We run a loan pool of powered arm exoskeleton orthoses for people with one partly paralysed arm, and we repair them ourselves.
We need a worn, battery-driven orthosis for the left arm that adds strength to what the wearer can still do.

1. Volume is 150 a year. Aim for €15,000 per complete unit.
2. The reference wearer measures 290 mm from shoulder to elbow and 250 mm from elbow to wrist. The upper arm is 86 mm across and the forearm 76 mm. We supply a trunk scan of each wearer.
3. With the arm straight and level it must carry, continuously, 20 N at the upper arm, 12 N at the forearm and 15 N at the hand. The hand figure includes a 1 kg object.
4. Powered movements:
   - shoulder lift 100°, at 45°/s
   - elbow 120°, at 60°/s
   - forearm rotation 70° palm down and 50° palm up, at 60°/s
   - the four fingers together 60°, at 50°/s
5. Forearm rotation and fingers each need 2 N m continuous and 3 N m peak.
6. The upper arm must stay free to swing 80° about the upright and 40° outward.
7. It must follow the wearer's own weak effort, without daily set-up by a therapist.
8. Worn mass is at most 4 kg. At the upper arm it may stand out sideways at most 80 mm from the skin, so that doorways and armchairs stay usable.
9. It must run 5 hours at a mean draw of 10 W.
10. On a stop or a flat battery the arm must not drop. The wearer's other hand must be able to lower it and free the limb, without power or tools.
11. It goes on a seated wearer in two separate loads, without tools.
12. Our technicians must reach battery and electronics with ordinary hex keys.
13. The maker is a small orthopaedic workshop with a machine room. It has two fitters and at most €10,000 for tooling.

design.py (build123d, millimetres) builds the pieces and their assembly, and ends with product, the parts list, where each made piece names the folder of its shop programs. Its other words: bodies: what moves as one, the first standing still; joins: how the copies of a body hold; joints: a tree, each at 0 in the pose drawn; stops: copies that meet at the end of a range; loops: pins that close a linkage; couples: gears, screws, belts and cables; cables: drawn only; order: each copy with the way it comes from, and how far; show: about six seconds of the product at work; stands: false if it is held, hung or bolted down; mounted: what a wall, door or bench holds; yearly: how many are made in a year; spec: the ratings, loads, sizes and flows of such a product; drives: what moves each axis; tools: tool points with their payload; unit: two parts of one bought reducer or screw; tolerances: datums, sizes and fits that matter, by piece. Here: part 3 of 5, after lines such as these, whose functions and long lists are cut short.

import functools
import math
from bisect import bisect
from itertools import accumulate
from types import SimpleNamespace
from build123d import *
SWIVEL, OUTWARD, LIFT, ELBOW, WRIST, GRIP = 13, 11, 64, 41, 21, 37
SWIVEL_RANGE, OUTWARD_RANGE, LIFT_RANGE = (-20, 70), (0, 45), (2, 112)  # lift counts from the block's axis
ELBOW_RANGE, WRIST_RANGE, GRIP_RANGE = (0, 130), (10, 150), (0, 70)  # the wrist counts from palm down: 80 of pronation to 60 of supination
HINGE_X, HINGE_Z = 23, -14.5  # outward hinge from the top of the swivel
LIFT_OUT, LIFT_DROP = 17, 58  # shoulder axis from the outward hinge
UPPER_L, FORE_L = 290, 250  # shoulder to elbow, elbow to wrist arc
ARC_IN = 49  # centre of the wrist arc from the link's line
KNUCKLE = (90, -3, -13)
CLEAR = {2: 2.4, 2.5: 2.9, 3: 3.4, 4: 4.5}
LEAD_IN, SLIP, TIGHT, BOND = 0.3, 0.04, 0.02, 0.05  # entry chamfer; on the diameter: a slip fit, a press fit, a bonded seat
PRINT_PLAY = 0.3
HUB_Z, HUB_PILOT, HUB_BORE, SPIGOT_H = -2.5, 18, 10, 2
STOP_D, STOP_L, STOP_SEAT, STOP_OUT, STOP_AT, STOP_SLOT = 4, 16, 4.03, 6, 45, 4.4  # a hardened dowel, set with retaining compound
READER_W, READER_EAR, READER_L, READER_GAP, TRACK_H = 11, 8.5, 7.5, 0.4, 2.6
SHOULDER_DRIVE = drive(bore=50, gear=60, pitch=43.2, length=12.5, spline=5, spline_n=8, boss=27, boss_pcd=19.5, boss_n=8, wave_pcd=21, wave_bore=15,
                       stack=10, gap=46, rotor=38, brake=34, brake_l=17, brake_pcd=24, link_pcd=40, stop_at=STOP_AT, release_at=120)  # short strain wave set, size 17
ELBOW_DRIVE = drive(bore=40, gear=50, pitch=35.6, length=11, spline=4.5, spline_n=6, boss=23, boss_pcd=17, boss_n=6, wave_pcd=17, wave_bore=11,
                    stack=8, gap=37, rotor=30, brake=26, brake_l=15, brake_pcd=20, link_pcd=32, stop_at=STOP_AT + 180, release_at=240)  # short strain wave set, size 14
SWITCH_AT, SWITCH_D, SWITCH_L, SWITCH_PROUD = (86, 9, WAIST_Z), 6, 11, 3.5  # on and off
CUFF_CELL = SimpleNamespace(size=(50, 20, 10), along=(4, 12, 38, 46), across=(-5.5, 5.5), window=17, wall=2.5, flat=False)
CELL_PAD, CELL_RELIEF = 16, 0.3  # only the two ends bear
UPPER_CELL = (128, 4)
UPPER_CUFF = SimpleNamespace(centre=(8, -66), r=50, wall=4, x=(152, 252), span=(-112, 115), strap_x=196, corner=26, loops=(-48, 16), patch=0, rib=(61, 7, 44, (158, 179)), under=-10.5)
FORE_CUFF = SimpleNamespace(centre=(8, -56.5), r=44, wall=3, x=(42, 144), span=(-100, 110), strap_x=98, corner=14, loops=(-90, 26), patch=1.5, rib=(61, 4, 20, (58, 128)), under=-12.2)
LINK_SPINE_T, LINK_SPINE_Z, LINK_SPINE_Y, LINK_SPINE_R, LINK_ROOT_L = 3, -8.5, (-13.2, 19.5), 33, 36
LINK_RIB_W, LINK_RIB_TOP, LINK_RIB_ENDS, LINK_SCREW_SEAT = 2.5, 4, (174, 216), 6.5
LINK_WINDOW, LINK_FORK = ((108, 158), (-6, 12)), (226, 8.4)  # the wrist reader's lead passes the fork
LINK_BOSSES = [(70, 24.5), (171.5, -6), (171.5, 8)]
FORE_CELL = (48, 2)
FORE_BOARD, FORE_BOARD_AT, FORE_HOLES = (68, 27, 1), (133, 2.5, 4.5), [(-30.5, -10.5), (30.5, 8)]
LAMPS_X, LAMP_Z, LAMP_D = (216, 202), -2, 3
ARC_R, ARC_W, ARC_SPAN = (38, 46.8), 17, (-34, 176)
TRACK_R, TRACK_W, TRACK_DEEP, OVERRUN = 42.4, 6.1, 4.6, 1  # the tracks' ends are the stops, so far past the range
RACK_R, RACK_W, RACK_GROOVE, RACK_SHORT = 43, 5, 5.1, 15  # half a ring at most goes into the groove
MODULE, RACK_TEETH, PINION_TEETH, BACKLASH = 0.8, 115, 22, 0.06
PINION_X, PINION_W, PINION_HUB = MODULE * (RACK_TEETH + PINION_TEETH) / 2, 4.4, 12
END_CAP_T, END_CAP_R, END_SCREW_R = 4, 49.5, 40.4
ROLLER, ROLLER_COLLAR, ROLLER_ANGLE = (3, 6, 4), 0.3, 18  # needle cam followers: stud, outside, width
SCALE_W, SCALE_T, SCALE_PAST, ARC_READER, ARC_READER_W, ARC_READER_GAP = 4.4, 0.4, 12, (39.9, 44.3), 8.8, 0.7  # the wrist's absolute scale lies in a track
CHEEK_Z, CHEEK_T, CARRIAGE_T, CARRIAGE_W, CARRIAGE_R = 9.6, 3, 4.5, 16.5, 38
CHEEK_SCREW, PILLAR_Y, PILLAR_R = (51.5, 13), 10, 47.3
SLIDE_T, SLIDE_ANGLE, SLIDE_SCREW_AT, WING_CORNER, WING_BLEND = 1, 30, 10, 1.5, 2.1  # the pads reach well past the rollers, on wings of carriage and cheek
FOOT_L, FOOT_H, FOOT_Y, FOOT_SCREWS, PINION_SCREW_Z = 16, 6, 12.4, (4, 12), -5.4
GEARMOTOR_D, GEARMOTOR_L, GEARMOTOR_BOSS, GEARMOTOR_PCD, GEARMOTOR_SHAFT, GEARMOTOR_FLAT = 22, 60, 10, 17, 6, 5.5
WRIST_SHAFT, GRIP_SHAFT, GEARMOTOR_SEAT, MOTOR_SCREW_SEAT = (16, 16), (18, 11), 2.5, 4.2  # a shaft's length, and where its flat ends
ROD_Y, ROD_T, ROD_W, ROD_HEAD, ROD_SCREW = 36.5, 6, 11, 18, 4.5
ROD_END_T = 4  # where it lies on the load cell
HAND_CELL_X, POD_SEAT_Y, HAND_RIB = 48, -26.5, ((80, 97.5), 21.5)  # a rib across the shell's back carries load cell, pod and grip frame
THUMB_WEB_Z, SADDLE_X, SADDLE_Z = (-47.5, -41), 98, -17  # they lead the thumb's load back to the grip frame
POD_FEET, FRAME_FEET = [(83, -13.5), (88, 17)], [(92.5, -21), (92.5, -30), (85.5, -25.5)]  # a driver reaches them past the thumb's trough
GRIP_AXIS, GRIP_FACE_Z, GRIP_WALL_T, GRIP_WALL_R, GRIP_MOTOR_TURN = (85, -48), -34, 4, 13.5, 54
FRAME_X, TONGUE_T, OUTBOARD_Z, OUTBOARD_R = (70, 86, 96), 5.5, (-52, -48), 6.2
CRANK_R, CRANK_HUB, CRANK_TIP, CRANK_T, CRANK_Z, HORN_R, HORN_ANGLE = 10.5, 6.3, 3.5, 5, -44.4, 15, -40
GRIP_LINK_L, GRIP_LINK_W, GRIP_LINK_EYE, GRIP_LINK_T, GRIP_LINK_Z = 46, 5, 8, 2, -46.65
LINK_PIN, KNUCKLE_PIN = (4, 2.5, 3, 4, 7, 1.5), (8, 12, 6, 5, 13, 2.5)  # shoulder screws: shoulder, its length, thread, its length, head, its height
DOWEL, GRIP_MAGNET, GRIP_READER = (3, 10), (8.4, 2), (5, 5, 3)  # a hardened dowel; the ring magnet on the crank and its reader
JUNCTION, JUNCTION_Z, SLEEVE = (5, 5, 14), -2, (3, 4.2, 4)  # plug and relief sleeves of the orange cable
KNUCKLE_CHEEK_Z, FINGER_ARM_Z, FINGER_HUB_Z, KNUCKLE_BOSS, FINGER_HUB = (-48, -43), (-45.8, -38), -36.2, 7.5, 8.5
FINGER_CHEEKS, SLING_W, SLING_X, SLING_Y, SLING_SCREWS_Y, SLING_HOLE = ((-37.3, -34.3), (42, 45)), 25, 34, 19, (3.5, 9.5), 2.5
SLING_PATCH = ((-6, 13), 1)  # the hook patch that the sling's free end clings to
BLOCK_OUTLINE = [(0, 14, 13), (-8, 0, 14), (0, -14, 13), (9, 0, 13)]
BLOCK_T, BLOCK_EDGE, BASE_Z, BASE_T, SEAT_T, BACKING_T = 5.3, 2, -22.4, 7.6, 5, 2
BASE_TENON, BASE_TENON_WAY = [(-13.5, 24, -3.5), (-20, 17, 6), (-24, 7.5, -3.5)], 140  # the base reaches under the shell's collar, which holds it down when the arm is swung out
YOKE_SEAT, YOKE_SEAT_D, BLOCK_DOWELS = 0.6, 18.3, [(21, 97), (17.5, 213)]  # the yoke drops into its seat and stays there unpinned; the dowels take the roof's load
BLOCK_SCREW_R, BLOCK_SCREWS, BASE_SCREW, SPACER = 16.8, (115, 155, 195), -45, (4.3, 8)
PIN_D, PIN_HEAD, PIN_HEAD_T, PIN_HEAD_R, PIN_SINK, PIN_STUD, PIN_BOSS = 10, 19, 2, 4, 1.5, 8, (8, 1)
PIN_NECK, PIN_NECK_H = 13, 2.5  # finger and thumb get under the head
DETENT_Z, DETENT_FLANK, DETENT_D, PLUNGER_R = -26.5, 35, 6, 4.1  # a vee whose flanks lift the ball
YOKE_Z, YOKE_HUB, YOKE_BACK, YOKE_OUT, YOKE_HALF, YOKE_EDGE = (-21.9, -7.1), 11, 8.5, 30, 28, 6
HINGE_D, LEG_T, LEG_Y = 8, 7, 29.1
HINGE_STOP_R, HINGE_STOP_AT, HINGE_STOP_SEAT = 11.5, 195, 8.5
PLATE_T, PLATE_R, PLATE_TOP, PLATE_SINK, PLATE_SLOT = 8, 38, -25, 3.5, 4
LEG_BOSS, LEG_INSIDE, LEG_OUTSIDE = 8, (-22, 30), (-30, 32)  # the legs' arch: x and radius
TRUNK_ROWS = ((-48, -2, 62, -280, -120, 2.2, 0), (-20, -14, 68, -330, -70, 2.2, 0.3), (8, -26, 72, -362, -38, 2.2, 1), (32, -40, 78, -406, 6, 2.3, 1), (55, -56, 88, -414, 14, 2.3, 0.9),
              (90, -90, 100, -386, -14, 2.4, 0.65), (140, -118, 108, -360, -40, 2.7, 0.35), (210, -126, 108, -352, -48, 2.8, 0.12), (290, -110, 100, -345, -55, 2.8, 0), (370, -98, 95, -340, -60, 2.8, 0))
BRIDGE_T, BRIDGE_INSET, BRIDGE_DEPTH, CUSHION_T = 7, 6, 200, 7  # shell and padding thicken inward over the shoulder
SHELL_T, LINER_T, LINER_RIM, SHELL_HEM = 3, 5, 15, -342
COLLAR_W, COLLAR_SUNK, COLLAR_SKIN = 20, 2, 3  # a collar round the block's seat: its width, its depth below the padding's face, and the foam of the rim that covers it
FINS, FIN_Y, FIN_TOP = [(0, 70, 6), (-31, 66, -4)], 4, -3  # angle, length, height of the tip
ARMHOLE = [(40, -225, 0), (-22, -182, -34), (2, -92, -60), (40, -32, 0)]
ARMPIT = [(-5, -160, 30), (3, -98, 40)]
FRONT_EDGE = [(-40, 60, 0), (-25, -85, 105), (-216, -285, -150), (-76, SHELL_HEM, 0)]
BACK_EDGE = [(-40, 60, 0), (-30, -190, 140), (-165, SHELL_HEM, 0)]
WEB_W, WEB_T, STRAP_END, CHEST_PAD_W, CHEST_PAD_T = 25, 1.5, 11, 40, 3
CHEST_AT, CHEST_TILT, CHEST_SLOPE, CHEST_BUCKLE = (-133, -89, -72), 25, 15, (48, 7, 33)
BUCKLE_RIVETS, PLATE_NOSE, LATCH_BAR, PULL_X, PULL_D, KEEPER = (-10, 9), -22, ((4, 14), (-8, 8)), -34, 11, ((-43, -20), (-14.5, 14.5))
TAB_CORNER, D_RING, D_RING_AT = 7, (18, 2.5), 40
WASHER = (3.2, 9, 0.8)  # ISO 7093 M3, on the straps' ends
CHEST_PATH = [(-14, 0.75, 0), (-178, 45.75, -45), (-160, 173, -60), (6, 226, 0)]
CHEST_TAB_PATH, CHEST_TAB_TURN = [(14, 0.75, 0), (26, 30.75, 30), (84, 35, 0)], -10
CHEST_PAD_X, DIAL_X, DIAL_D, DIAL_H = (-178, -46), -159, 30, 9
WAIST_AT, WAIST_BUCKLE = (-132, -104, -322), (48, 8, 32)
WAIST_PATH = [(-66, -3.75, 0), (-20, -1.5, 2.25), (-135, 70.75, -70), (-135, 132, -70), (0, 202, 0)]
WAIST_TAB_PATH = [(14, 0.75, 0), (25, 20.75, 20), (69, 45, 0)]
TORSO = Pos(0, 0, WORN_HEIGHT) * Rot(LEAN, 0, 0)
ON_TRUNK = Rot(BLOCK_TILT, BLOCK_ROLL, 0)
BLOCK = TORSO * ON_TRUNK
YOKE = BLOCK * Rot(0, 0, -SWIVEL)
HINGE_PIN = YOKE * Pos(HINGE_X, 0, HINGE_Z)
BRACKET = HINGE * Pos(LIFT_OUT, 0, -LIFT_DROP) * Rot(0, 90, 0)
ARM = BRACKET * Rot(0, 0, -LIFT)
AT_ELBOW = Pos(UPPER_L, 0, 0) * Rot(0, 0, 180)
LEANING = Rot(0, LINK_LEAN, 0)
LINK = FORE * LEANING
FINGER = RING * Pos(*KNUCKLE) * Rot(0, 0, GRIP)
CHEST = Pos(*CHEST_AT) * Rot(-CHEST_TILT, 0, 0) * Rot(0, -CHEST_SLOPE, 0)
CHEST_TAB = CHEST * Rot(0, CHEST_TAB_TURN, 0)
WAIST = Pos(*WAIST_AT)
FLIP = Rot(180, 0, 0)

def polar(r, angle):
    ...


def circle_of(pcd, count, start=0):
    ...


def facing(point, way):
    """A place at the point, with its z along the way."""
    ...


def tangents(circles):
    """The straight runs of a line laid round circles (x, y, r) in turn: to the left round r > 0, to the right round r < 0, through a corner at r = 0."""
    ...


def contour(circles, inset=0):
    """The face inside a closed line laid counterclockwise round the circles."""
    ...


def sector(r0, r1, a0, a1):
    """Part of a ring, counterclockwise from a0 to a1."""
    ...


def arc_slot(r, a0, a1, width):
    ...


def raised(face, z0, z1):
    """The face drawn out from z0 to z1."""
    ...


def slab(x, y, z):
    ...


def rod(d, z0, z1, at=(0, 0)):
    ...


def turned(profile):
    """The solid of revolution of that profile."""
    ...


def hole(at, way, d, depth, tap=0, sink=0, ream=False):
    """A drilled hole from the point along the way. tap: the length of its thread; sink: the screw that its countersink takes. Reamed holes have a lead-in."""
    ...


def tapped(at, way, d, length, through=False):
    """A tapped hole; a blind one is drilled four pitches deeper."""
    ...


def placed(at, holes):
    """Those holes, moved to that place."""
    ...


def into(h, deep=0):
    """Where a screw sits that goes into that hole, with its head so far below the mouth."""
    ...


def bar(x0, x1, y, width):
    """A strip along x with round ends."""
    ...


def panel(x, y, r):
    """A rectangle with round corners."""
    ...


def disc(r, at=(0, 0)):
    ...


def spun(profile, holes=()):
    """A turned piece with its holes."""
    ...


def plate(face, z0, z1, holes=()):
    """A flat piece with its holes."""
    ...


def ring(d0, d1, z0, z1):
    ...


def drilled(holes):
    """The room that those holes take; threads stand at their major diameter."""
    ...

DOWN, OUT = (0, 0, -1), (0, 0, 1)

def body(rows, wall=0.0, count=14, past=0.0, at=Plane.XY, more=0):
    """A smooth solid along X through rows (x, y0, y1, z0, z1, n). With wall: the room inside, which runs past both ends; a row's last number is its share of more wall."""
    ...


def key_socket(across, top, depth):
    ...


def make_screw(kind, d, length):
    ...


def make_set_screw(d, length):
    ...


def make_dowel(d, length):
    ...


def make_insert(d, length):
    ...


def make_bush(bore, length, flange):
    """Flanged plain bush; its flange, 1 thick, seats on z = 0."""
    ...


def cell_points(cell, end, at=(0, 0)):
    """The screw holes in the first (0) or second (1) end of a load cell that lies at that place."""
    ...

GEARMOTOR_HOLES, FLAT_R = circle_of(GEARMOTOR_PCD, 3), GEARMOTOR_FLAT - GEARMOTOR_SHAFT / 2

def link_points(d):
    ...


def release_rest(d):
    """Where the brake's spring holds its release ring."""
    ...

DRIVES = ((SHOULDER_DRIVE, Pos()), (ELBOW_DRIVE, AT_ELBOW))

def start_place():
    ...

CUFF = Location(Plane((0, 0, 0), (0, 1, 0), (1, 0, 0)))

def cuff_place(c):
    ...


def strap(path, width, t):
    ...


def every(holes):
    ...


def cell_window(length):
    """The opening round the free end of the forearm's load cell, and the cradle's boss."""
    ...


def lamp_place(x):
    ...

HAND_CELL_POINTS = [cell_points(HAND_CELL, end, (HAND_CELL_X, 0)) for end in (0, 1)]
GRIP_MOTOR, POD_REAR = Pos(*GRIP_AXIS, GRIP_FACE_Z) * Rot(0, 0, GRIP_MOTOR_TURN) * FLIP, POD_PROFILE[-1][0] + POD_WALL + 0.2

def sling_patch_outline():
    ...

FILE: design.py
def make_sling_hook_patch():
    return plate(sling_patch_outline(), 0, SLING_PATCH[1])


# ---------------------------------------------------------------- forearm spine: a channel along the link, whose solid root runs into the elbow's hub plate
LINK_SPINE_TOP, LINK_SPINE_END, LINK_HUB_Z = LINK_SPINE_Z + LINK_SPINE_T, FORE_L - CHEEK_Z - CARRIAGE_T - 0.4, HUB_Z - LINK_SPINE_T
STOP_SWEEP = (STOP_AT + ELBOW_RANGE[0], STOP_AT + ELBOW_RANGE[1])
FORE_POINTS = [(FORE_BOARD_AT[0] + x, FORE_BOARD_AT[1] + y) for x, y in FORE_HOLES]
FOOT_Z = [-CHEEK_Z - CARRIAGE_T - z for z in FOOT_SCREWS]
WEB_HOLES = SimpleNamespace(
    shell=[hole((*at, LINK_SPINE_Z), OUT, CLEAR[3], LINK_SPINE_T) for at in LINK_BOSSES],
    cell=[hole((*at, LINK_SPINE_Z), OUT, CLEAR[3], LINK_SPINE_T, sink=3) for at in cell_points(CUFF_CELL, 0, FORE_CELL)],
    foot=[hole((FORE_L + z, y, LINK_SPINE_Z), OUT, CLEAR[2.5], LINK_SPINE_T, sink=2.5) for z in FOOT_Z for y in (-FOOT_Y, FOOT_Y)],
    board=[tapped((*at, LINK_SPINE_TOP), DOWN, 2, LINK_SPINE_T, True) for at in FORE_POINTS])
LINK_HUB_HOLES = SimpleNamespace(screw=[hole((*at, LINK_HUB_Z), OUT, CLEAR[3], LINK_SPINE_T) for at in link_points(ELBOW_DRIVE)], pilot=[hole((0, 0, HUB_Z), DOWN, HUB_PILOT, 10, ream=True)])


@functools.cache
def link_channel():
    (y0, y1), (ear_x, ear_y), end, foot = LINK_SPINE_Y, LINK_BOSSES[0], LINK_SPINE_END, -FOOT_Y - 3.2
    floor = contour([(0, y0, 0), (end - 26, y0 - 7, -7), (end - 16, foot + 2, 2), (end, foot, 0), (end, y1, 0), (ear_x + 13, y1 + 7, -7), (ear_x, ear_y, 5), (ear_x - 13, y1 + 7, -7), (0, y1, 0)])
    with BuildPart() as channel:
        add(slab((0, LINK_RIB_ENDS[1]), LINK_SPINE_Y, (LINK_SPINE_TOP, LINK_RIB_TOP)))
        add([raised(panel((LINK_ROOT_L, 300), (y0 + LINK_RIB_W, y1 - LINK_RIB_W), 6.5), LINK_SPINE_TOP, 10), slab((LINK_RIB_ENDS[0], 300), (-30, 0), (LINK_SPINE_TOP, 10))], mode=Mode.SUBTRACT)
        add(raised(floor, LINK_SPINE_Z, LINK_SPINE_TOP))
        openings = [cell_window(CUFF_CELL.size[0] - CELL_PAD - 2), panel(*LINK_WINDOW, 6.5), panel((LINK_FORK[0], 300), (-LINK_FORK[1], LINK_FORK[1]), 2.2)]
        add([*(raised(face, LINK_SPINE_Z, LINK_SPINE_TOP) for face in openings), *drilled(every(WEB_HOLES))], mode=Mode.SUBTRACT)
    return channel.part


def link_hub():
    """Square to the elbow's axis, with the slot that ends the elbow's swing."""
    return [rod(2 * LINK_SPINE_R, LINK_HUB_Z, HUB_Z), raised(arc_slot(ELBOW_DRIVE.clamp_pcd / 2, *STOP_SWEEP, STOP_SLOT), HUB_Z - PLATE_SLOT, HUB_Z)]


@functools.cache
def make_forearm_spine():
    hub, slot = link_hub()
    with BuildPart() as spine:
        add(link_channel())
        with Locations(LEANING.inverse()):
            add([slab((-10, 60), (-40, 40), (HUB_Z, 20)), slab((-10, 0), (-40, 40), (-20, 20))], mode=Mode.SUBTRACT)
            add(hub)
            add([slot, *(rod(LINK_SCREW_SEAT, -20, LINK_HUB_Z, at) for at in link_points(ELBOW_DRIVE))], mode=Mode.SUBTRACT)
            add(drilled(every(LINK_HUB_HOLES)), mode=Mode.SUBTRACT)
    return spine.part


# ---------------------------------------------------------------- wrist: an open arc on four rollers, turned by a pinion
ROLLER_POINTS = [polar(TRACK_R, way * ROLLER_ANGLE) for way in (-1, 1)]
SLIDE_POINTS = [polar(TRACK_R, way * SLIDE_SCREW_AT) for way in (-1, 1)]  # the screws' heads run in the track
CHEEK_POINTS = [(CHEEK_SCREW[0], way * CHEEK_SCREW[1]) for way in (-1, 1)]
MOTOR_FACE_Z, FOOT_X = -CHEEK_Z - CARRIAGE_T, ARC_IN + LINK_SPINE_TOP
WRIST_MOTOR = Pos(PINION_X, 0, MOTOR_FACE_Z)
WRIST_RATIO = RACK_TEETH / PINION_TEETH
PINION = Pos(PINION_X, 0, 0) * Rot(0, 0, (180 / PINION_TEETH + WRIST * WRIST_RATIO) % (360 / PINION_TEETH))
CARRIAGE_HOLES = SimpleNamespace(
    roller=[tapped((*at, -CHEEK_Z), DOWN, ROLLER[0], CARRIAGE_T, True) for at in ROLLER_POINTS],
    slide=[tapped((*at, -CHEEK_Z), DOWN, 2, CARRIAGE_T, True) for at in SLIDE_POINTS],
    boss=[hole((PINION_X, 0, MOTOR_FACE_Z), OUT, GEARMOTOR_BOSS + SLIP, CARRIAGE_T, ream=True)],
    motor=[hole((PINION_X + x, y, MOTOR_FACE_Z + GEARMOTOR_SEAT), DOWN, CLEAR[2], GEARMOTOR_SEAT) for x, y in GEARMOTOR_HOLES],
    cheek=[tapped((*at, CHEEK_Z), DOWN, 2.5, 6) for at in CHEEK_POINTS],
    foot=[tapped((FOOT_X, y, z), (1, 0, 0), 2.5, FOOT_H, True) for z in FOOT_Z for y in (-FOOT_Y, FOOT_Y)])
CHEEK_HOLES = SimpleNamespace(
    roller=[tapped((*at, CHEEK_T), DOWN, ROLLER[0], CHEEK_T, True) for at in ROLLER_POINTS],
    slide=[tapped((*at, CHEEK_T), DOWN, 2, CHEEK_T, True) for at in SLIDE_POINTS],
    screw=[hole((*at, CHEEK_T), DOWN, CLEAR[2.5], CHEEK_T, sink=2.5) for at in CHEEK_POINTS],
    cap=[tapped((PINION_X, 0, CHEEK_T), DOWN, 3, CHEEK_T, True)])


def carriage_outline():
    w = CARRIAGE_W
    return contour([(30, -w, 0), (PINION_X - 2, 3 - w, 3), (PINION_X, 0, GEARMOTOR_D / 2), (PINION_X - 2, w - 3, 3), (30, w, 0)]) - disc(CARRIAGE_R)


def slide_sector():
    with BuildSketch() as wings:
        add(sector(CARRIAGE_R, ARC_R[1], -SLIDE_ANGLE, SLIDE_ANGLE))
        fillet(wings.vertices(), WING_CORNER)
    return wings.face()


def winged_outline():
    """The carriage's outline, with the wings that back a slide pad."""
    with BuildSketch() as outline:
        add([carriage_outline(), slide_sector()])
        fillet([v for v in outline.vertices() if abs(abs(v.Y) - CARRIAGE_W) < 0.01 and v.X < ARC_R[1]], WING_BLEND)
    return outline.face()


def reader_notch():
    half = ARC_READER_W / 2 + BOND
    return panel((30, ARC_READER[1] + BOND), (-half, half), 1.6)


@functools.cache
def make_wrist_carriage():
    """The motor's plate, with two pillars toward the cheek and two feet on the spine."""
    with BuildPart() as carriage:
        add([raised(carriage_outline(), MOTOR_FACE_Z - FOOT_L, CHEEK_Z), raised(winged_outline(), MOTOR_FACE_Z, -CHEEK_Z)])
        add([rod(2 * PILLAR_R, -CHEEK_Z, CHEEK_Z), slab((0, 80), (-PILLAR_Y, PILLAR_Y), (-CHEEK_Z, CHEEK_Z))], mode=Mode.SUBTRACT)
        behind = (MOTOR_FACE_Z - FOOT_L, MOTOR_FACE_Z)
        add([slab((0, FOOT_X), (-20, 20), behind), slab((FOOT_X + FOOT_H, 80), (-20, 20), behind), slab((0, 80), (-PILLAR_Y + 0.4, PILLAR_Y - 0.4), behind),
             rod(GEARMOTOR_D + 0.6, *behind, (PINION_X, 0)), raised(reader_notch(), MOTOR_FACE_Z, -CHEEK_Z)], mode=Mode.SUBTRACT)
        add([rod(MOTOR_SCREW_SEAT, h.at.Z, -CHEEK_Z, (h.at.X, h.at.Y)) for h in CARRIAGE_HOLES.motor] + drilled(every(CARRIAGE_HOLES)), mode=Mode.SUBTRACT)
    return carriage.part


def make_carriage_cheek():
    return plate(winged_outline(), 0, CHEEK_T, every(CHEEK_HOLES))


def slide_outline():
    """Bears on both lips of the track, and takes the hand's overhung moment beyond the rollers."""
    return slide_sector() - [disc(ROLLER[1] / 2 + 0.2, at) for at in ROLLER_POINTS] - [disc(CLEAR[2] / 2, at) for at in SLIDE_POINTS] - reader_notch()


@functools.cache
def make_slide_pad():
    return plate(slide_outline(), 0, SLIDE_T)


@functools.cache
def make_roller():
    (stud, d, width), low = ROLLER, ROLLER_COLLAR
    with BuildPart() as roller:
        add(turned([(0, -CHEEK_T), (stud, -CHEEK_T, LEAD_IN), (stud, 0), (d - 1, 0), (d - 1, low), (d, low, 0.15), (d, low + width, 0.15), (d - 1, low + width), (d - 1, 2 * low + width), (0, 2 * low + width)]))
        add(key_socket(1.5, 2 * low + width, 1.5), mode=Mode.SUBTRACT)
    return roller.part


TRACK_Z = ARC_W / 2 - TRACK_DEEP


def make_wrist_scale():
    return plate(sector(TRACK_R - SCALE_W / 2, TRACK_R + SCALE_W / 2, WRIST_RANGE[0] - SCALE_PAST, WRIST_RANGE[1] + SCALE_PAST), -TRACK_Z - SCALE_T, -TRACK_Z)


def make_wrist_reader():
    """Reaches into the track between two rollers."""
    return plate(panel(ARC_READER, (-ARC_READER_W / 2, ARC_READER_W / 2), 1.6), MOTOR_FACE_Z + 0.1, -TRACK_Z - SCALE_T - ARC_READER_GAP)


def gear_outline(teeth):
    """Involute teeth, 20 degrees; the first stands on x."""
    pitch = MODULE * teeth / 2
    base, tip, root = pitch * math.cos(math.radians(20)), pitch + MODULE, pitch - 1.25 * MODULE
    involute = lambda r: math.tan(a := math.acos(min(base / r, 1))) - a
    half = lambda r: math.degrees((math.pi * MODULE - 2 * BACKLASH) / (4 * pitch) + involute(pitch) - involute(r))
    low, edges = max(base, root), []
    for k in range(teeth):
        at = lambda r, side, k=k: polar(r, 360 * k / teeth + side * half(r))
        for side in (-1, 1):
            edges.append(Edge.make_three_point_arc(*(at(r, side) for r in (low, (low + tip) / 2, tip))))
            if low > root:
                edges.append(Edge.make_line(at(root, side), at(low, side)))
        edges.append(Edge.make_three_point_arc(at(tip, -1), at(tip, 0), at(tip, 1)))
        edges.append(Edge.make_three_point_arc(at(root, 1), polar(root, 360 * (k + 0.5) / teeth), at(root, -1, k + 1)))
    return Face(Wire(edges))


PINION_HOLES = [tapped((PINION_HUB / 2, 0, PINION_SCREW_Z), (-1, 0, 0), 3, PINION_HUB / 2 - 1, True)]


def pinion_blank():
    tip, foot = MODULE * (PINION_TEETH + 2), SLIDE_T - CHEEK_Z
    return [(GEARMOTOR_SHAFT, foot, LEAD_IN), (PINION_HUB, foot, LEAD_IN), (PINION_HUB, -PINION_W / 2), (tip, -PINION_W / 2), (tip, PINION_W / 2), (GEARMOTOR_SHAFT, PINION_W / 2, LEAD_IN)]


@functools.cache
def make_wrist_pinion():
    with BuildPart() as pinion:
        add(turned(pinion_blank()))
        add(raised(disc(PINION_TEETH) - gear_outline(PINION_TEETH), -PINION_W / 2, PINION_W / 2), mode=Mode.SUBTRACT)
        add(drilled(PINION_HOLES), mode=Mode.SUBTRACT)
    return pinion.part


RACK_SPAN = (ARC_SPAN[0] + RACK_SHORT, ARC_SPAN[1] - RACK_SHORT)


@functools.cache
def make_wrist_rack():
    return plate(gear_outline(RACK_TEETH) & sector(RACK_R + BOND / 2, ARC_R[1] + 1, *RACK_SPAN), -RACK_W / 2, RACK_W / 2)


ARC_ENDS = [Rot(0, 0, ARC_SPAN[1]), Rot(0, 0, ARC_SPAN[0]) * FLIP]  # y points away from the arc

ARC_HOLES = SimpleNamespace(end=[h for at in ARC_ENDS for h in placed(at, [tapped((END_SCREW_R, 0, 0), (0, -1, 0), 2.5, 5)])],
                            rod=[tapped((x, ROD_Y, 0), (0, 1, 0), 3, RACK_R - ROD_Y + 0.5, True) for x in (-ROD_SCREW, ROD_SCREW)])


@functools.cache
def make_wrist_arc():
    half, span = ARC_W / 2, (ARC_SPAN[0] - 1, ARC_SPAN[1] + 1)
    with BuildPart() as arc:
        add(raised(sector(*ARC_R, *ARC_SPAN), -half, half))
        add(slab((-14, 14), (ROD_Y, ARC_R[0] + 1), (-half, half)))  # the seat of the rod
        track = arc_slot(TRACK_R, WRIST_RANGE[0] - ROLLER_ANGLE - OVERRUN, WRIST_RANGE[1] + ROLLER_ANGLE + OVERRUN, TRACK_W)
        add([raised(track, z, z + TRACK_DEEP) for z in (-half, TRACK_Z)], mode=Mode.SUBTRACT)
        add(raised(sector(RACK_R, ARC_R[1] + 1, *span), -RACK_GROOVE / 2, RACK_GROOVE / 2), mode=Mode.SUBTRACT)
        add(drilled(every(ARC_HOLES)), mode=Mode.SUBTRACT)
    return arc.part


@functools.cache
def make_arc_end_cap():
    """Covers the arc's end; its tongue fills the groove up to the rack."""
    with BuildPart() as cap:
        add(slab((ARC_R[0] - 0.5, END_CAP_R), (0, END_CAP_T), (PRINT_PLAY - ARC_W / 2, ARC_W / 2 - PRINT_PLAY)))  # clear of the slide pads
        fillet(cap.edges().filter_by(Axis.Y), 1)
        add(raised(sector(RACK_R + 0.2, ARC_R[1], 0.1 - RACK_SHORT, 1), 0.2 - RACK_W / 2, RACK_W / 2 - 0.2))
        add(drilled([hole((END_SCREW_R, 0, 0), (0, 1, 0), CLEAR[2.5], END_CAP_T)]), mode=Mode.SUBTRACT)
    return cap.part


ON_ROD = Pos(0, ROD_T - ROD_Y, 0) * Rot(90, 0, 0)
ROD_HOLES = SimpleNamespace(arc=[hole((0, y, 0), OUT, CLEAR[3], ROD_T, sink=3) for y in (-ROD_SCREW, ROD_SCREW)],
                            cell=[hole((*at, ROD_T), DOWN, CLEAR[3], ROD_END_T, sink=3) for at in HAND_CELL_POINTS[0]])


def rod_outline():
    """A shank with a head under the arc and one on the load cell."""
    x, head, shank, step, end = ARC_W / 2, ROD_HEAD / 2, ROD_W / 2, HAND_CELL_X, HAND_CELL_X + CELL_PAD + 0.5
    side = [(2 - x, 2 - head, 2), (x - 3, 2 - head, 2), (x + 8, -shank - 6, -6), (step - 9, -shank - 6, -6), (step + 1, 2 - head, 2), (end - 2, 2 - head, 2)]
    return contour(side + [(x, -y, r) for x, y, r in side[::-1]])


def make_wrist_rod():
    with BuildPart() as wrist_rod:
        add(plate(rod_outline(), 0, ROD_T, every(ROD_HOLES)))
        add(slab((HAND_CELL_X - 0.5, 100), (-ROD_HEAD, ROD_HEAD), (0, ROD_T - ROD_END_T)), mode=Mode.SUBTRACT)
    return wrist_rod.part


# ---------------------------------------------------------------- grip: a crank and a link swing the finger frame
def crank_pin(grip):
    """Where the link's two pins lie at that angle of the fingers."""
    horn, axis = Vector(KNUCKLE[:2]) + Vector(polar(HORN_R, HORN_ANGLE + grip)), Vector(GRIP_AXIS)
    span = horn - axis
    lag = math.acos((span.length ** 2 + CRANK_R ** 2 - GRIP_LINK_L ** 2) / (2 * span.length * CRANK_R))
    return axis + Vector(polar(CRANK_R, math.degrees(math.atan2(span.Y, span.X) - lag))), horn


def pointing(a, b, z):
    return Location(Plane((a.X, a.Y, z), b - a, OUT))


CRANK = pointing(Vector(GRIP_AXIS), crank_pin(GRIP)[0], CRANK_Z)
GRIP_LINK = pointing(*crank_pin(GRIP), GRIP_LINK_Z)
CRANK_HOLES = SimpleNamespace(shaft=[hole((0, 0, CRANK_T), DOWN, GEARMOTOR_SHAFT, CRANK_T, ream=True)], pin=[tapped((CRANK_R, 0, CRANK_T), DOWN, 3, CRANK_T, True)],
                              screw=[tapped((*polar(CRANK_HUB, a), CRANK_T / 2), (*polar(-1, a), 0), 3, CRANK_HUB - 2.4, True) for a in (180, 250)])  # one on the flat, one beside it that takes up the play


def make_grip_crank():
    return plate(contour([(0, 0, CRANK_HUB), (CRANK_R, 0, CRANK_TIP)]), 0, CRANK_T, every(CRANK_HOLES))


def crank_stop():
    """Where the dowel stands that the crank's flank meets when the hand is open."""
    pin = crank_pin(GRIP_RANGE[0] - OVERRUN)[0] - Vector(GRIP_AXIS)
    flank = math.acos((CRANK_HUB - CRANK_TIP) / CRANK_R) - math.acos((CRANK_HUB + DOWEL[0] / 2) / CRANK_R)
    return tuple(Vector(GRIP_AXIS) + pin.rotate(Axis.Z, -math.degrees(flank)))[:2]


SHELF_Y = round(crank_pin(GRIP_RANGE[1] + OVERRUN)[0].Y + CRANK_TIP, 1)  # the crank's tip meets it when the hand is shut, short of dead centre
FRAME_HOLES = SimpleNamespace(
    boss=placed(GRIP_MOTOR, [hole((0, 0, 0), OUT, GEARMOTOR_BOSS + SLIP, GRIP_WALL_T, ream=True)]),
    bush=[hole((*GRIP_AXIS, OUTBOARD_Z[0]), OUT, GEARMOTOR_SHAFT + 2, OUTBOARD_Z[1] - OUTBOARD_Z[0], ream=True)],
    stop=[hole((*crank_stop(), GRIP_FACE_Z), DOWN, DOWEL[0] - TIGHT, GRIP_WALL_T, ream=True)],
    motor=placed(GRIP_MOTOR, [hole((*at, GEARMOTOR_SEAT), DOWN, CLEAR[2], GEARMOTOR_SEAT) for at in GEARMOTOR_HOLES]),
    knuckle=[tapped((*KNUCKLE[:2], KNUCKLE_CHEEK_Z[0]), OUT, KNUCKLE_PIN[2], KNUCKLE_CHEEK_Z[1] - KNUCKLE_CHEEK_Z[0], True)],
    foot=[tapped((x, POD_SEAT_Y - TONGUE_T, z), (0, 1, 0), 3, TONGUE_T, True) for x, z in FRAME_FEET])


def outboard_outline():
    """Leaves the motor's screws free."""
    front, _, rear = ((h.at.X, h.at.Y, -MOTOR_SCREW_SEAT / 2 - 0.1) for h in FRAME_HOLES.motor)
    return contour([(*GRIP_AXIS, OUTBOARD_R), front, (FRAME_X[1], SHELF_Y, 0), (FRAME_X[0], SHELF_Y, 0), rear])


@functools.cache
def make_grip_frame():
    """Carries the motor, a bush for the far end of its shaft, and the knuckle's pivot, so that the link's force stays in one piece of metal."""
    (x0, x1, x2), base = FRAME_X, (SHELF_Y, POD_SEAT_Y)
    with BuildPart() as frame:
        add(raised(contour([(*GRIP_AXIS, GRIP_WALL_R), (x2, SHELF_Y, 0), (x0, SHELF_Y, 0)]), GRIP_FACE_Z - GRIP_WALL_T, GRIP_FACE_Z))
        add(raised(outboard_outline(), *OUTBOARD_Z))
        add([slab((x0, x1), base, (OUTBOARD_Z[0], GRIP_FACE_Z)), slab((x0, x2), base, (KNUCKLE_CHEEK_Z[1], GRIP_FACE_Z))])
        add(raised(contour([(*KNUCKLE[:2], KNUCKLE_BOSS), (x0, -16, 0), (x0, POD_SEAT_Y, 0), (x1, POD_SEAT_Y, 0)]), *KNUCKLE_CHEEK_Z))
        add(slab((x0, x2), (POD_SEAT_Y - TONGUE_T, POD_SEAT_Y), (GRIP_FACE_Z, SADDLE_Z)))
        add([*drilled(every(FRAME_HOLES)), *(into(h) * rod(MOTOR_SCREW_SEAT, 0, GRIP_WALL_T) for h in FRAME_HOLES.motor)], mode=Mode.SUBTRACT)
    return frame.part


def make_crank_bush():
    return spun([(GEARMOTOR_SHAFT, OUTBOARD_Z[0]), (GEARMOTOR_SHAFT + 2, OUTBOARD_Z[0]), (GEARMOTOR_SHAFT + 2, OUTBOARD_Z[1], LEAD_IN), (GEARMOTOR_SHAFT, OUTBOARD_Z[1], 0.2)])


def make_grip_magnet():
    return ring(GEARMOTOR_SHAFT + 0.1, GRIP_MAGNET[0], -GRIP_MAGNET[1], 0)


ON_OUTBOARD = Pos(*GRIP_AXIS, OUTBOARD_Z[1]) * Rot(0, 0, GRIP_MOTOR_TURN + 60)  # between two of the motor's screws


def make_grip_reader():
    x = GRIP_MAGNET[0] / 2 + READER_GAP
    return plate(panel((x, x + GRIP_READER[0]), (-GRIP_READER[1] / 2, GRIP_READER[1] / 2), 0.5), 0, GRIP_READER[2])


LINK_EYES = [hole((x, 0, GRIP_LINK_T), DOWN, LINK_PIN[0], GRIP_LINK_T, ream=True) for x in (0, GRIP_LINK_L)]


def grip_link_outline():
    """Two eyes on a shank that clears the knuckle's boss."""
    with BuildSketch() as outline:
        add([bar(0, GRIP_LINK_L, 0, GRIP_LINK_W), *(disc(GRIP_LINK_EYE / 2, (x, 0)) for x in (0, GRIP_LINK_L))])
        fillet([v for v in outline.vertices() if abs(abs(v.Y) - GRIP_LINK_W / 2) < 0.01], 3)
    return outline.face()


def make_grip_link():
    return plate(grip_link_outline(), 0, GRIP_LINK_T, LINK_EYES)


def make_junction():
    with BuildPart() as plug:
        Box(*JUNCTION, align=(Align.MIN, Align.MAX, Align.CENTER))
        chamfer(plug.edges().filter_by(Axis.Z).group_by(Axis.Y)[0], 0.6)
    return plug.part


# ---------------------------------------------------------------- shoulder mount
SEAT_Z = BASE_Z - BASE_T
BACKING_Z = SEAT_Z - SEAT_T - BACKING_T
BASE_OUTLINE = [BLOCK_OUTLINE[0], *BASE_TENON, *BLOCK_OUTLINE[1:]]
BLOCK_HOLES = [polar(BLOCK_SCREW_R, a) for a in (*BLOCK_SCREWS, BASE_SCREW)]
BLOCK_TAPS = [tapped((*polar(BLOCK_SCREW_R, a), BASE_Z), OUT, 4, 12) for a in BLOCK_SCREWS]
BLOCK_BORE = [hole((0, 0, -BLOCK_T), OUT, PIN_D, BLOCK_T - PIN_SINK, ream=True), *(hole((*polar(*at), BASE_Z), OUT, DOWEL[0] + TIGHT, DOWEL[1] / 2 + 1, ream=True) for at in BLOCK_DOWELS)]
BASE_HOLES = SimpleNamespace(
    screw=[hole((*polar(BLOCK_SCREW_R, a), BASE_T), DOWN, CLEAR[4], BASE_T) for a in BLOCK_SCREWS] + [tapped((*polar(BLOCK_SCREW_R, BASE_SCREW), BASE_T), DOWN, 4, BASE_T, True)],
    pin=[hole((0, 0, BASE_T - YOKE_SEAT), DOWN, PIN_STUD, BASE_T - YOKE_SEAT, ream=True)],
    dowel=[hole((*polar(*at), BASE_T), DOWN, DOWEL[0] - TIGHT, BASE_T, ream=True) for at in BLOCK_DOWELS],
    plunger=[tapped((sum(BLOCK_OUTLINE[3][::2]), 0, DETENT_Z - BASE_Z + BASE_T), (-1, 0, 0), 4, sum(BLOCK_OUTLINE[3][::2]) - 2, True)])


def pin_head(play=0):
    half = PIN_HEAD / 2 + play
    return panel((-half, half), (-half, half), PIN_HEAD_R + play)


@functools.cache
def make_shoulder_block():
    """A roof over the yoke, on a wall whose two ends are the swivel's stops."""
    below = (BASE_Z, -BLOCK_T)
    with BuildPart() as block:
        add(raised(contour(BLOCK_OUTLINE), BASE_Z, 0))
        fillet(block.edges().group_by(Axis.Z)[-1], BLOCK_EDGE)
        add([Rot(0, 0, -end) * slab((YOKE_BACK, 40), (-40, 40), below) for end in SWIVEL_RANGE], mode=Mode.SUBTRACT)
        add([rod(2 * YOKE_HUB + 4.4, *below), Rot(0, 0, -sum(SWIVEL_RANGE) / 2) * slab((0, 40), (-YOKE_HUB, YOKE_HUB), below)], mode=Mode.SUBTRACT)
        add([raised(pin_head(0.1), -PIN_SINK, 0), *drilled(BLOCK_TAPS + BLOCK_BORE)], mode=Mode.SUBTRACT)
    return block.part


@functools.cache
def make_block_base():
    with BuildPart() as base:
        add(plate(contour(BASE_OUTLINE), 0, BASE_T, every(BASE_HOLES)))
        add(rod(YOKE_SEAT_D, BASE_T - YOKE_SEAT, BASE_T), mode=Mode.SUBTRACT)
    return base.part


def backing_outline():
    return contour(BLOCK_OUTLINE) - [disc(CLEAR[4] / 2, at) for at in BLOCK_HOLES] - disc(PIN_D)


def make_seat_spacer():
    """The screws clamp through these, so that the nylon seat cannot creep loose."""
    return ring(*SPACER, 0, SEAT_T)


def make_backing_plate():
    return plate(backing_outline(), 0, BACKING_T)


PIN_TOP, PIN_STEP = PIN_NECK_H + PIN_HEAD_T, BASE_Z - YOKE_SEAT + 0.1


def detent_groove():
    stud = PIN_STUD - SLIP
    half = (stud - DETENT_D) / 2 / math.tan(math.radians(DETENT_FLANK))
    return [(stud, DETENT_Z - half), (DETENT_D, DETENT_Z), (stud, DETENT_Z + half)]


def swivel_pin(head, shank=PIN_D - SLIP):
    """With the arm at rest it is drawn out by its head, which parts the arm from the harness; a ball plunger catches in its groove."""
    stud, tip, (boss, high) = PIN_STUD - SLIP, SEAT_Z + 0.3, PIN_BOSS
    return [(0, tip), (stud, tip, 1), *detent_groove(), (stud, PIN_STEP), (shank, PIN_STEP, 0.7), (shank, -PIN_SINK), (head, -PIN_SINK), (head, 0), (PIN_NECK, 0), (PIN_NECK, PIN_NECK_H),
            (head, PIN_NECK_H), (head, PIN_TOP), (boss, PIN_TOP), (boss, PIN_TOP + high, LEAD_IN), (0, PIN_TOP + high)]


PIN_CENTRE = [hole((0, 0, PIN_TOP + PIN_BOSS[1]), DOWN, CLEAR[3], 3)]


def make_swivel_pin():
    with BuildPart() as pin:
        add(turned(swivel_pin(1.3 * PIN_HEAD)))
        add(raised(pin_head(), SEAT_Z, PIN_TOP + PIN_BOSS[1]), mode=Mode.INTERSECT)
        add(drilled(PIN_CENTRE), mode=Mode.SUBTRACT)
    return pin.part


def make_ball_plunger():
    with BuildPart() as plunger:
        add(turned([(0, -9), (4, -9, 0.4), (4, 0, 0.4), (0, 0)]))
        with Locations((0, 0, -0.45)):
            Sphere(1.25)
        add(slab((-0.3, 0.3), (-2, 2), (-9, -8)), mode=Mode.SUBTRACT)
    return plunger.part


STOP_POINT = polar(HINGE_STOP_R, HINGE_STOP_AT)
YOKE_HOLES = SimpleNamespace(
    swivel=[hole((0, 0, z), way, PIN_D + 2, (YOKE_Z[1] - YOKE_Z[0]) / 2, ream=True) for z, way in zip(YOKE_Z, (OUT, DOWN))],
    screw=[tapped((HINGE_X, 0, YOKE_Z[0]), OUT, 3, HINGE_Z - YOKE_Z[0] - 1, True)],
    hinge=[hole((HINGE_X, YOKE_HALF, HINGE_Z), (0, -1, 0), HINGE_D, 2 * YOKE_HALF, ream=True)],
    stop=[hole((HINGE_X + STOP_POINT[0], YOKE_HALF, HINGE_Z + STOP_POINT[1]), (0, -1, 0), STOP_SEAT, HINGE_STOP_SEAT + 1.5, ream=True)])


@functools.cache
def make_yoke():
    with BuildPart() as yoke:
        add(slab((YOKE_BACK, YOKE_OUT), (-YOKE_HALF, YOKE_HALF), YOKE_Z))
        fillet(yoke.edges().filter_by(Axis.Y).group_by(Axis.X)[-1], YOKE_EDGE)
        add(rod(2 * YOKE_HUB, *YOKE_Z))
        fillet([e for e in yoke.edges().filter_by(Axis.Z) if abs(e.center().X - YOKE_BACK) < 0.01 and abs(e.center().Y) < YOKE_HUB], 2.1)
        add(drilled(every(YOKE_HOLES)), mode=Mode.SUBTRACT)
    return yoke.part


def make_hinge_pin():
    d, half = HINGE_D - 0.03, math.floor(LEG_Y + LEG_T)
    return spun([(0, -half), (d, -half, 0.5), (d, half, 0.5), (0, half)])


# A leg is drawn in the bracket's x and z, and its thickness runs along the bracket's y.
LEG_PIN = (-LIFT_DROP, -LIFT_OUT)
ON_LEG = [Pos(0, y, 0) * Rot(90, 0, 0) for y in (-LEG_Y, LEG_Y + LEG_T)]
PLATE_Z = HUB_Z - PLATE_T
PLATE_HOLES = SimpleNamespace(
    link=[hole((*at, PLATE_Z + PLATE_SINK), OUT, CLEAR[3], PLATE_T - PLATE_SINK) for at in link_points(SHOULDER_DRIVE)],
    pilot=[hole((0, 0, HUB_Z), DOWN, HUB_PILOT, PLATE_T, ream=True)])
LEG_BORES = [hole((LEG_PIN[0], way * LEG_Y, LEG_PIN[1]), (0, way, 0), HINGE_D + 2, LEG_T, ream=True) for way in (-1, 1)]


def leg_outline(*boss):
    inside, outside = (LEG_INSIDE[0], PLATE_Z - LEG_INSIDE[1], -LEG_INSIDE[1]), (LEG_OUTSIDE[0], HUB_Z - LEG_OUTSIDE[1], LEG_OUTSIDE[1])
    return contour([(*LEG_PIN, LEG_BOSS), *boss, inside, (LEG_INSIDE[0] + 2, PLATE_Z, 0), (LEG_INSIDE[0] + 2, HUB_Z, 0), outside])


def rear_leg_outline():
    """Has the slot that ends the outward swing."""
    slack = math.degrees((STOP_SLOT - STOP_D) / 2 / HINGE_STOP_R)
    a0, a1 = (HINGE_STOP_AT + 90 - end for end in OUTWARD_RANGE[::-1])
    ears = [(*tuple(Vector(LEG_PIN) + Vector(polar(HINGE_STOP_R, a)))[:2], 4.8) for a in (a0, (a0 + a1) / 2, a1)]
    return leg_outline(*ears) - Pos(*LEG_PIN) * arc_slot(HINGE_STOP_R, a0 + slack, a1 - slack, STOP_SLOT)


@functools.cache
def bracket_plate():
    top, side = LEG_OUTSIDE[0], LEG_Y + LEG_T
    half = [(PLATE_TOP - 4.5, 4.5 - LEG_Y, -4.5), (top, -LEG_Y, 0), (top, -side, 0), (-14, -side - 7, -7)]
    with BuildPart() as part:
        add(raised(contour([*half, (0, 0, PLATE_R), *((x, -y, r) for x, y, r in half[::-1])]), PLATE_Z, HUB_Z))
        slot = arc_slot(SHOULDER_DRIVE.clamp_pcd / 2, STOP_AT - LIFT_RANGE[1], STOP_AT - LIFT_RANGE[0], STOP_SLOT)
        add([raised(slot, HUB_Z - PLATE_SLOT, HUB_Z), *(rod(6, PLATE_Z, PLATE_Z + PLATE_SINK, at) for at in link_points(SHOULDER_DRIVE))], mode=Mode.SUBTRACT)
        add(drilled(every(PLATE_HOLES)), mode=Mode.SUBTRACT)
    return part.part


@functools.cache
def make_shoulder_bracket():
    """The plate on the shoulder drive and its two legs are one piece, and the hinge's bores are reamed in line."""
    with BuildPart() as bracket:
        add(bracket_plate())
        add([at * raised(outline, 0, LEG_T) for at, outline in zip(ON_LEG, (leg_outline(), rear_leg_outline()))])
        add(drilled(LEG_BORES), mode=Mode.SUBTRACT)
    return bracket.part


# ---------------------------------------------------------------- harness
TRUNK = Plane((0, 0, 0), (0, 0, -1), (1, 0, 0))


def trunk(wall):
    return body(TRUNK_ROWS, wall, 22, wall and 1, TRUNK)


def shell_outline(rim):
    """What is kept of the trunk's skin: a panel over the left shoulder, wider at the back, with an armhole."""
    halves = []
    for edge, y in ((FRONT_EDGE, (-160, 20)), (BACK_EDGE, (20, 160))):
        hem = SHELL_HEM - abs(rim) / 2
        corners = [(edge[0][0] - rim, edge[0][1], 0), *((x, z, r + rim) for x, z, r in edge[1:-1]), (edge[-1][0] - rim, hem, 0), (40, hem, 0),
                   (40, ARMHOLE[0][1] + rim, 0), *((x, z, r + rim) for x, z, r in ARMHOLE[1:-1]), (40, ARMHOLE[-1][1] - rim, 0), (40, edge[0][1], 0)]
        halves.append(Rot(90, 0, 0) * raised(contour(corners), -y[1], -y[0]))
    return halves[0] + halves[1]


def strap_end(frame, path):
    """The place of the screw in a strap's end, on the side toward the trunk, with z away from it."""
    a, b = tangents(path)[-1]
    way = (b - a).normalized()
    out = way.rotate(Axis.Z, math.copysign(90, -path[-2][2]))
    return frame * facing(b - way * STRAP_END - out * WEB_T / 2, out)


STRAPS = [(CHEST, CHEST_PATH), (CHEST_TAB, CHEST_TAB_PATH), (WAIST, WAIST_PATH), (WAIST, WAIST_TAB_PATH)]
ANCHORS = [strap_end(*s) for s in STRAPS]


def bridge(play=0):
    """The thick arch inside the shell, which leads the arm's moment down to chest and back."""
    with BuildPart() as arch:
        add(trunk(SHELL_T / 2))
        add(shell_outline(play - BRIDGE_INSET) & slab((-300, 60), (-200, 200), (-BRIDGE_DEPTH - play, 100)), mode=Mode.INTERSECT)
        add(body(TRUNK_ROWS, SHELL_T + play, 22, 2, TRUNK, BRIDGE_T), mode=Mode.SUBTRACT)
    return arch.part


def seat_wall(floor):
    return ON_TRUNK * raised(contour(BLOCK_OUTLINE, -5), floor, 0) & trunk(1)


def collar(floor, play=0):
    """What ties the block's seat to the bridge, inside the shell and behind the liner's rim."""
    with BuildPart() as neck:
        add(ON_TRUNK * raised(contour(BLOCK_OUTLINE, -COLLAR_W - play), floor, 0))
        add((trunk(1) & shell_outline(play)) + trunk(SHELL_T + COLLAR_SKIN - play), mode=Mode.INTERSECT)
    return neck.part


def padding_face(sunk=0):
    return body(TRUNK_ROWS, SHELL_T + LINER_T - sunk, 22, 2, TRUNK, BRIDGE_T + CUSHION_T)


def backing_room():
    return ON_TRUNK * raised(contour(BLOCK_OUTLINE, -PRINT_PLAY), -56, SEAT_Z - SEAT_T)


def fin(length, tip):
    """Braces the block against the shoulder's slope."""
    with BuildPart() as part:
        for x, half, top in ((-20, 9, FIN_TOP), (-length, 2.5, tip)):
            with BuildSketch(Plane.YZ.offset(x)):
                Polygon((FIN_Y - 2 * half, -40), (FIN_Y + 2 * half, -40), (FIN_Y + half / 2, top), (FIN_Y - half / 2, top), align=None)
        loft()
    return part.part


@functools.cache
def make_torso_shell():
    with BuildPart() as shell:
        add([trunk(0), ON_TRUNK * raised(contour(BLOCK_OUTLINE, -2.8), BACKING_Z - 12, SEAT_Z - 1)])
        add(shell_outline(0), mode=Mode.INTERSECT)
        add([*(ON_TRUNK * Rot(0, 0, angle) * fin(length, top) for angle, length, top in FINS), *(at * turned([(0, -18), (24, -18), (14, 0), (0, 0)]) for at in ANCHORS)])
        add(ON_TRUNK * raised(contour(BLOCK_OUTLINE, -3), BACKING_Z - 2, SEAT_Z))
        add(trunk(SHELL_T), mode=Mode.SUBTRACT)
        add(bridge())
        add(collar(BACKING_Z - 2) + seat_wall(BACKING_Z - 2) - padding_face(COLLAR_SUNK))
        add(ON_TRUNK * raised(contour(BLOCK_OUTLINE, -3), SEAT_Z - SEAT_T, SEAT_Z))
        add(seat_wall(SEAT_Z - SEAT_T))
        add([backing_room(), ON_TRUNK * raised(contour(BLOCK_OUTLINE, -PRINT_PLAY), SEAT_Z, 20)], mode=Mode.SUBTRACT)
        add(ON_TRUNK * raised(contour(BASE_OUTLINE, -PRINT_PLAY), SEAT_Z, BASE_Z + PRINT_PLAY), mode=Mode.SUBTRACT)  # the mortise for the base's tenon
        add([ON_TRUNK * rod(SPACER[1] + 0.2, -40, -20, at) for at in BLOCK_HOLES], mode=Mode.SUBTRACT)
        add([at * rod(4, -7, 1) for at in ANCHORS], mode=Mode.SUBTRACT)
    return shell.solids().sort_by(SortBy.VOLUME)[-1]


def liner_limits(side):
    """What bounds the padding of the shell's front (-1) or back (1): its outer and inner form, the other half of the trunk, and the notches for the block, its collar and the armpit."""
    middle = [((row[1] + row[2]) / 2 + side * 0.5, -row[0]) for row in TRUNK_ROWS]
    with BuildPart() as other_half:
        with BuildSketch(Plane.YZ):
            Polygon(*[(middle[0][0], 70), *middle, (-side * 200, middle[-1][1]), (-side * 200, 70)][::side], align=None)
        extrude(amount=300, both=True)
    return ((trunk(SHELL_T + BOND) & shell_outline(LINER_RIM)) - bridge(BOND), padding_face(), other_half.part,
            ON_TRUNK * raised(contour(BLOCK_OUTLINE, -6), SEAT_Z - 40, 10), collar(SEAT_Z - 40, PRINT_PLAY), Plane.YZ * raised(contour(ARMPIT), -70, 0))


def liner(side):
    """Foam padding, which stands out all round the shell as a black rim."""
    outer, *rooms = liner_limits(side)
    with BuildPart() as pad:
        add(outer)
        for room in rooms:
            add(room, mode=Mode.SUBTRACT)
    return pad.solids().sort_by(SortBy.VOLUME)[-1]


def make_front_liner():
    return liner(-1)


def make_back_liner():
    return liner(1)


def anchored(frame, path, corner=0):
    with BuildPart() as web:
        add(strap(path, WEB_W, WEB_T))
        if corner:
            chamfer(web.edges().filter_by(lambda e: abs(e.length - WEB_T) < 0.01).sort_by_distance(path[-1][:2])[:2], corner)
        add(strap_end(Pos(), path) * rod(CLEAR[3], -1, 3), mode=Mode.SUBTRACT)
    return web.part


def make_strap_washer():
    return ring(*WASHER[:2], 0, WASHER[2])


def make_chest_strap():
    return anchored(*STRAPS[0])


def make_chest_tab():
    return anchored(*STRAPS[1], TAB_CORNER)


def make_waist_strap():
    return anchored(*STRAPS[2])


def make_waist_tab():
    return anchored(*STRAPS[3])


def chest_pad_outline():
    x0, x1 = CHEST_PAD_X
    return contour([(x0 + CHEST_PAD_W / 2, 0, CHEST_PAD_W / 2), (x1 - 4, 4 - CHEST_PAD_W / 2, 4), (x1 - 4, CHEST_PAD_W / 2 - 4, 4)])


def make_chest_pad():
    with BuildPart() as part:
        add(raised(chest_pad_outline(), 0, CHEST_PAD_T))
    return part.part


ON_PAD = Rot(90, 0, 0)
DIAL = ON_PAD * Pos(DIAL_X, 0, CHEST_PAD_T)


def make_dial():
    """A lacing dial that draws the chest strap tight."""
    with BuildPart() as dial:
        add(turned([(0, 0), (DIAL_D + 2, 0), (DIAL_D + 2, 1.5), (DIAL_D - 3, 2.5), (DIAL_D - 3, 3.5), (DIAL_D, 3.5), (DIAL_D, DIAL_H, 1.5), (14, DIAL_H), (13, DIAL_H - 0.8), (0, DIAL_H - 0.8)]))
        add([rod(2.4, 3.5, DIAL_H, at) for at in circle_of(DIAL_D + 1, 16)], mode=Mode.SUBTRACT)
    return dial.part


ON_D_RING = Pos(*CHEST_PATH[1][:2]) * Rot(0, 0, -D_RING_AT) * Pos(0, CHEST_PATH[1][2] - WEB_T / 2, -WEB_W / 2) * ON_PAD


def make_d_ring():
    """Hangs from the chest strap's lower edge."""
    r, t = D_RING[0] / 2, D_RING[1]
    outline = [(0, -2, r), (r - 3, 2, 3), (3 - r, 2, 3)]
    return plate(contour(outline) - contour(outline, t), 0, t)


def buckle_face(size):
    return size[1] - WEB_T - 2


def buckle(size, *straps):
    """A buckle's frame and the keeper before it, with the room of its strap ends and its plate."""
    face = buckle_face(size)
    with BuildPart() as frame:
        add(ON_PAD * raised(panel((-size[0] / 2, size[0] / 2), (-size[2] / 2, size[2] / 2), 5), -WEB_T - 2, face))
        fillet(frame.edges().group_by(Axis.Y)[0], 1.5)
        add(ON_PAD * raised(panel(*KEEPER, 6), -WEB_T - 1, face - 0.1))
        add([*straps, ON_PAD * Pos(0, 0, face) * make_buckle_plate()], mode=Mode.SUBTRACT)
    return frame.part


@functools.cache
def make_buckle_plate():
    """A shield with a release wing on each side, the latch bar behind it, and the pull knob before its nose."""
    shield = contour([(PLATE_NOSE + 4, 0, 4), (PLATE_NOSE + 10, -7.5, 6), (-3, -9.5, 3), (3, -8, 2), (3, 8, 2), (-3, 9.5, 3), (PLATE_NOSE + 10, 7.5, 6)])
    with BuildPart() as slider:
        add(raised(shield, 0, 2))
        chamfer(slider.edges().group_by(Axis.Z)[-1], 0.6)
        add([raised(panel(*LATCH_BAR, 1), 0, 1.6), raised(panel((0, 7), (-13, 13), 1.5), 0, 1.2), slab((PULL_X, PLATE_NOSE + 1), (-1.2, 1.2), (0, 1.2))])
        add(Pos(PULL_X, 0) * turned([(0, 0), (PULL_D, 0), (PULL_D, 4, 1.8), (0, 4)]))
        with BuildSketch(Plane((PLATE_NOSE + 8, 0, 1))):
            RegularPolygon(2.6, 3)
        extrude(amount=1, mode=Mode.SUBTRACT)
        with Locations(*((x, 0) for x in BUCKLE_RIVETS)):
            add(turned([(0, -4), (4.5, -4), (4.5, -3), (2.5, -3), (2.5, 0), (0, 0)]))
    return slider.part


def make_chest_buckle():
    return buckle(CHEST_BUCKLE, make_chest_strap(), Rot(0, CHEST_TAB_TURN, 0) * make_chest_tab())


def make_waist_buckle():
    return buckle(WAIST_BUCKLE, make_waist_strap(), make_waist_tab())


# ---------------------------------------------------------------- assembly
SHOULDER, ELBOW_SEAT = ARM, ARM * AT_ELBOW
UPPER_CUFF_AT, FORE_CUFF_AT = ARM * cuff_place(UPPER_CUFF), LINK * cuff_place(FORE_CUFF)
SLING = FINGER * Pos(SLING_X, 0, 0) * CUFF
RELEASES = [ARM * at * release_rest(d) for d, at in DRIVES]
START, SWITCH = ARM * start_place(), ARM * Pos(*SWITCH_AT)
LAMPS = [LINK * lamp_place(x) for x in LAMPS_X]
CUFF_CELLS = [ARM * Pos(*UPPER_CELL, -CUFF_CELL.size[2]), LINK * Pos(*FORE_CELL, LINK_SPINE_TOP)]
SIDES = (FLIP, Pos())  # of the wrist arc: toward the elbow, toward the hand


def cap_screw(d, length):
    return make_screw("ISO4762", d, length)


def button_screw(d, length):
    return make_screw("ISO7380", d, length)


def sunk_screw(d, length):
    return make_screw("ISO10642", d, length)


def tapping_screw(d, length):
    return make_screw("TAPPING", d, length)


if __name__ == "__main__":
    S, E = SHOULDER_DRIVE, ELBOW_DRIVE
    assembly = Compound(children=[
        TORSO * make_torso_shell(),  # Torso shell-1
        TORSO * make_front_liner(),  # Front liner-1
        TORSO * make_back_liner(),  # Back liner-1
        TORSO * CHEST * make_chest_strap(),  # Chest strap-1
        TORSO * CHEST_TAB * make_chest_tab(),  # Chest tab-1
        TORSO * CHEST * ON_PAD * make_chest_pad(),  # Chest pad-1
        TORSO * CHEST * DIAL * make_dial(),  # Lacing dial-1
        TORSO * CHEST * make_chest_buckle(),  # Chest buckle-1
        *[TORSO * at * ON_PAD * Pos(0, 0, buckle_face(size)) * make_buckle_plate() for at, size in ((CHEST, CHEST_BUCKLE), (WAIST, WAIST_BUCKLE))],  # Buckle plate
        TORSO * CHEST * ON_D_RING * make_d_ring(),  # D-ring-1
        TORSO * WAIST * make_waist_strap(),  # Waist strap-1
        TORSO * WAIST * make_waist_tab(),  # Waist tab-1
        TORSO * WAIST * make_waist_buckle(),  # Waist buckle-1
        *[TORSO * at * make_insert(3, 4) for at in ANCHORS],  # Strap insert
        *[TORSO * at * Pos(0, 0, WEB_T) * make_strap_washer() for at in ANCHORS],  # Strap washer

        *[TORSO * at * Pos(0, 0, WEB_T + WASHER[2]) * button_screw(3, 6) for at in ANCHORS],  # Strap screw
        BLOCK * make_shoulder_block(),  # Shoulder block-1
        BLOCK * Pos(0, 0, SEAT_Z) * make_block_base(),  # Block base-1
        *[BLOCK * Pos(*at, SEAT_Z - SEAT_T) * make_seat_spacer() for at in BLOCK_HOLES],  # Seat spacer
        BLOCK * Pos(0, 0, BACKING_Z) * make_backing_plate(),  # Backing plate-1
        *[BLOCK * Pos(*polar(*at), BASE_Z - DOWEL[1] / 2) * make_dowel(*DOWEL) for at in BLOCK_DOWELS],  # Block dowel
        *[BLOCK * Pos(*at, BACKING_Z) * FLIP * button_screw(4, 25) for at in BLOCK_HOLES[:-1]],  # Block screw
        BLOCK * Pos(*BLOCK_HOLES[-1], BACKING_Z) * FLIP * button_screw(4, 12),  # Base screw-1
        BLOCK * make_swivel_pin(),  # Swivel pin-1
        BLOCK * Pos(PLUNGER_R, 0, DETENT_Z) * Rot(0, -90, 0) * make_ball_plunger(),  # Ball plunger-1
        YOKE * make_yoke(),  # Yoke-1
        *[YOKE * into(h) * make_bush(PIN_D, 7, 18) for h in YOKE_HOLES.swivel],  # Swivel bush
        HINGE_PIN * Rot(90, 0, 0) * make_hinge_pin(),  # Hinge pin-1
        HINGE_PIN * FLIP * Pos(0, 0, HINGE_D / 2 + 3) * make_set_screw(3, 3),  # Hinge set screw-1
        YOKE * into(YOKE_HOLES.stop[0], HINGE_STOP_SEAT) * make_dowel(STOP_D, STOP_L),  # Hinge stop pin-1
        BRACKET * make_shoulder_bracket(),  # Shoulder bracket-1
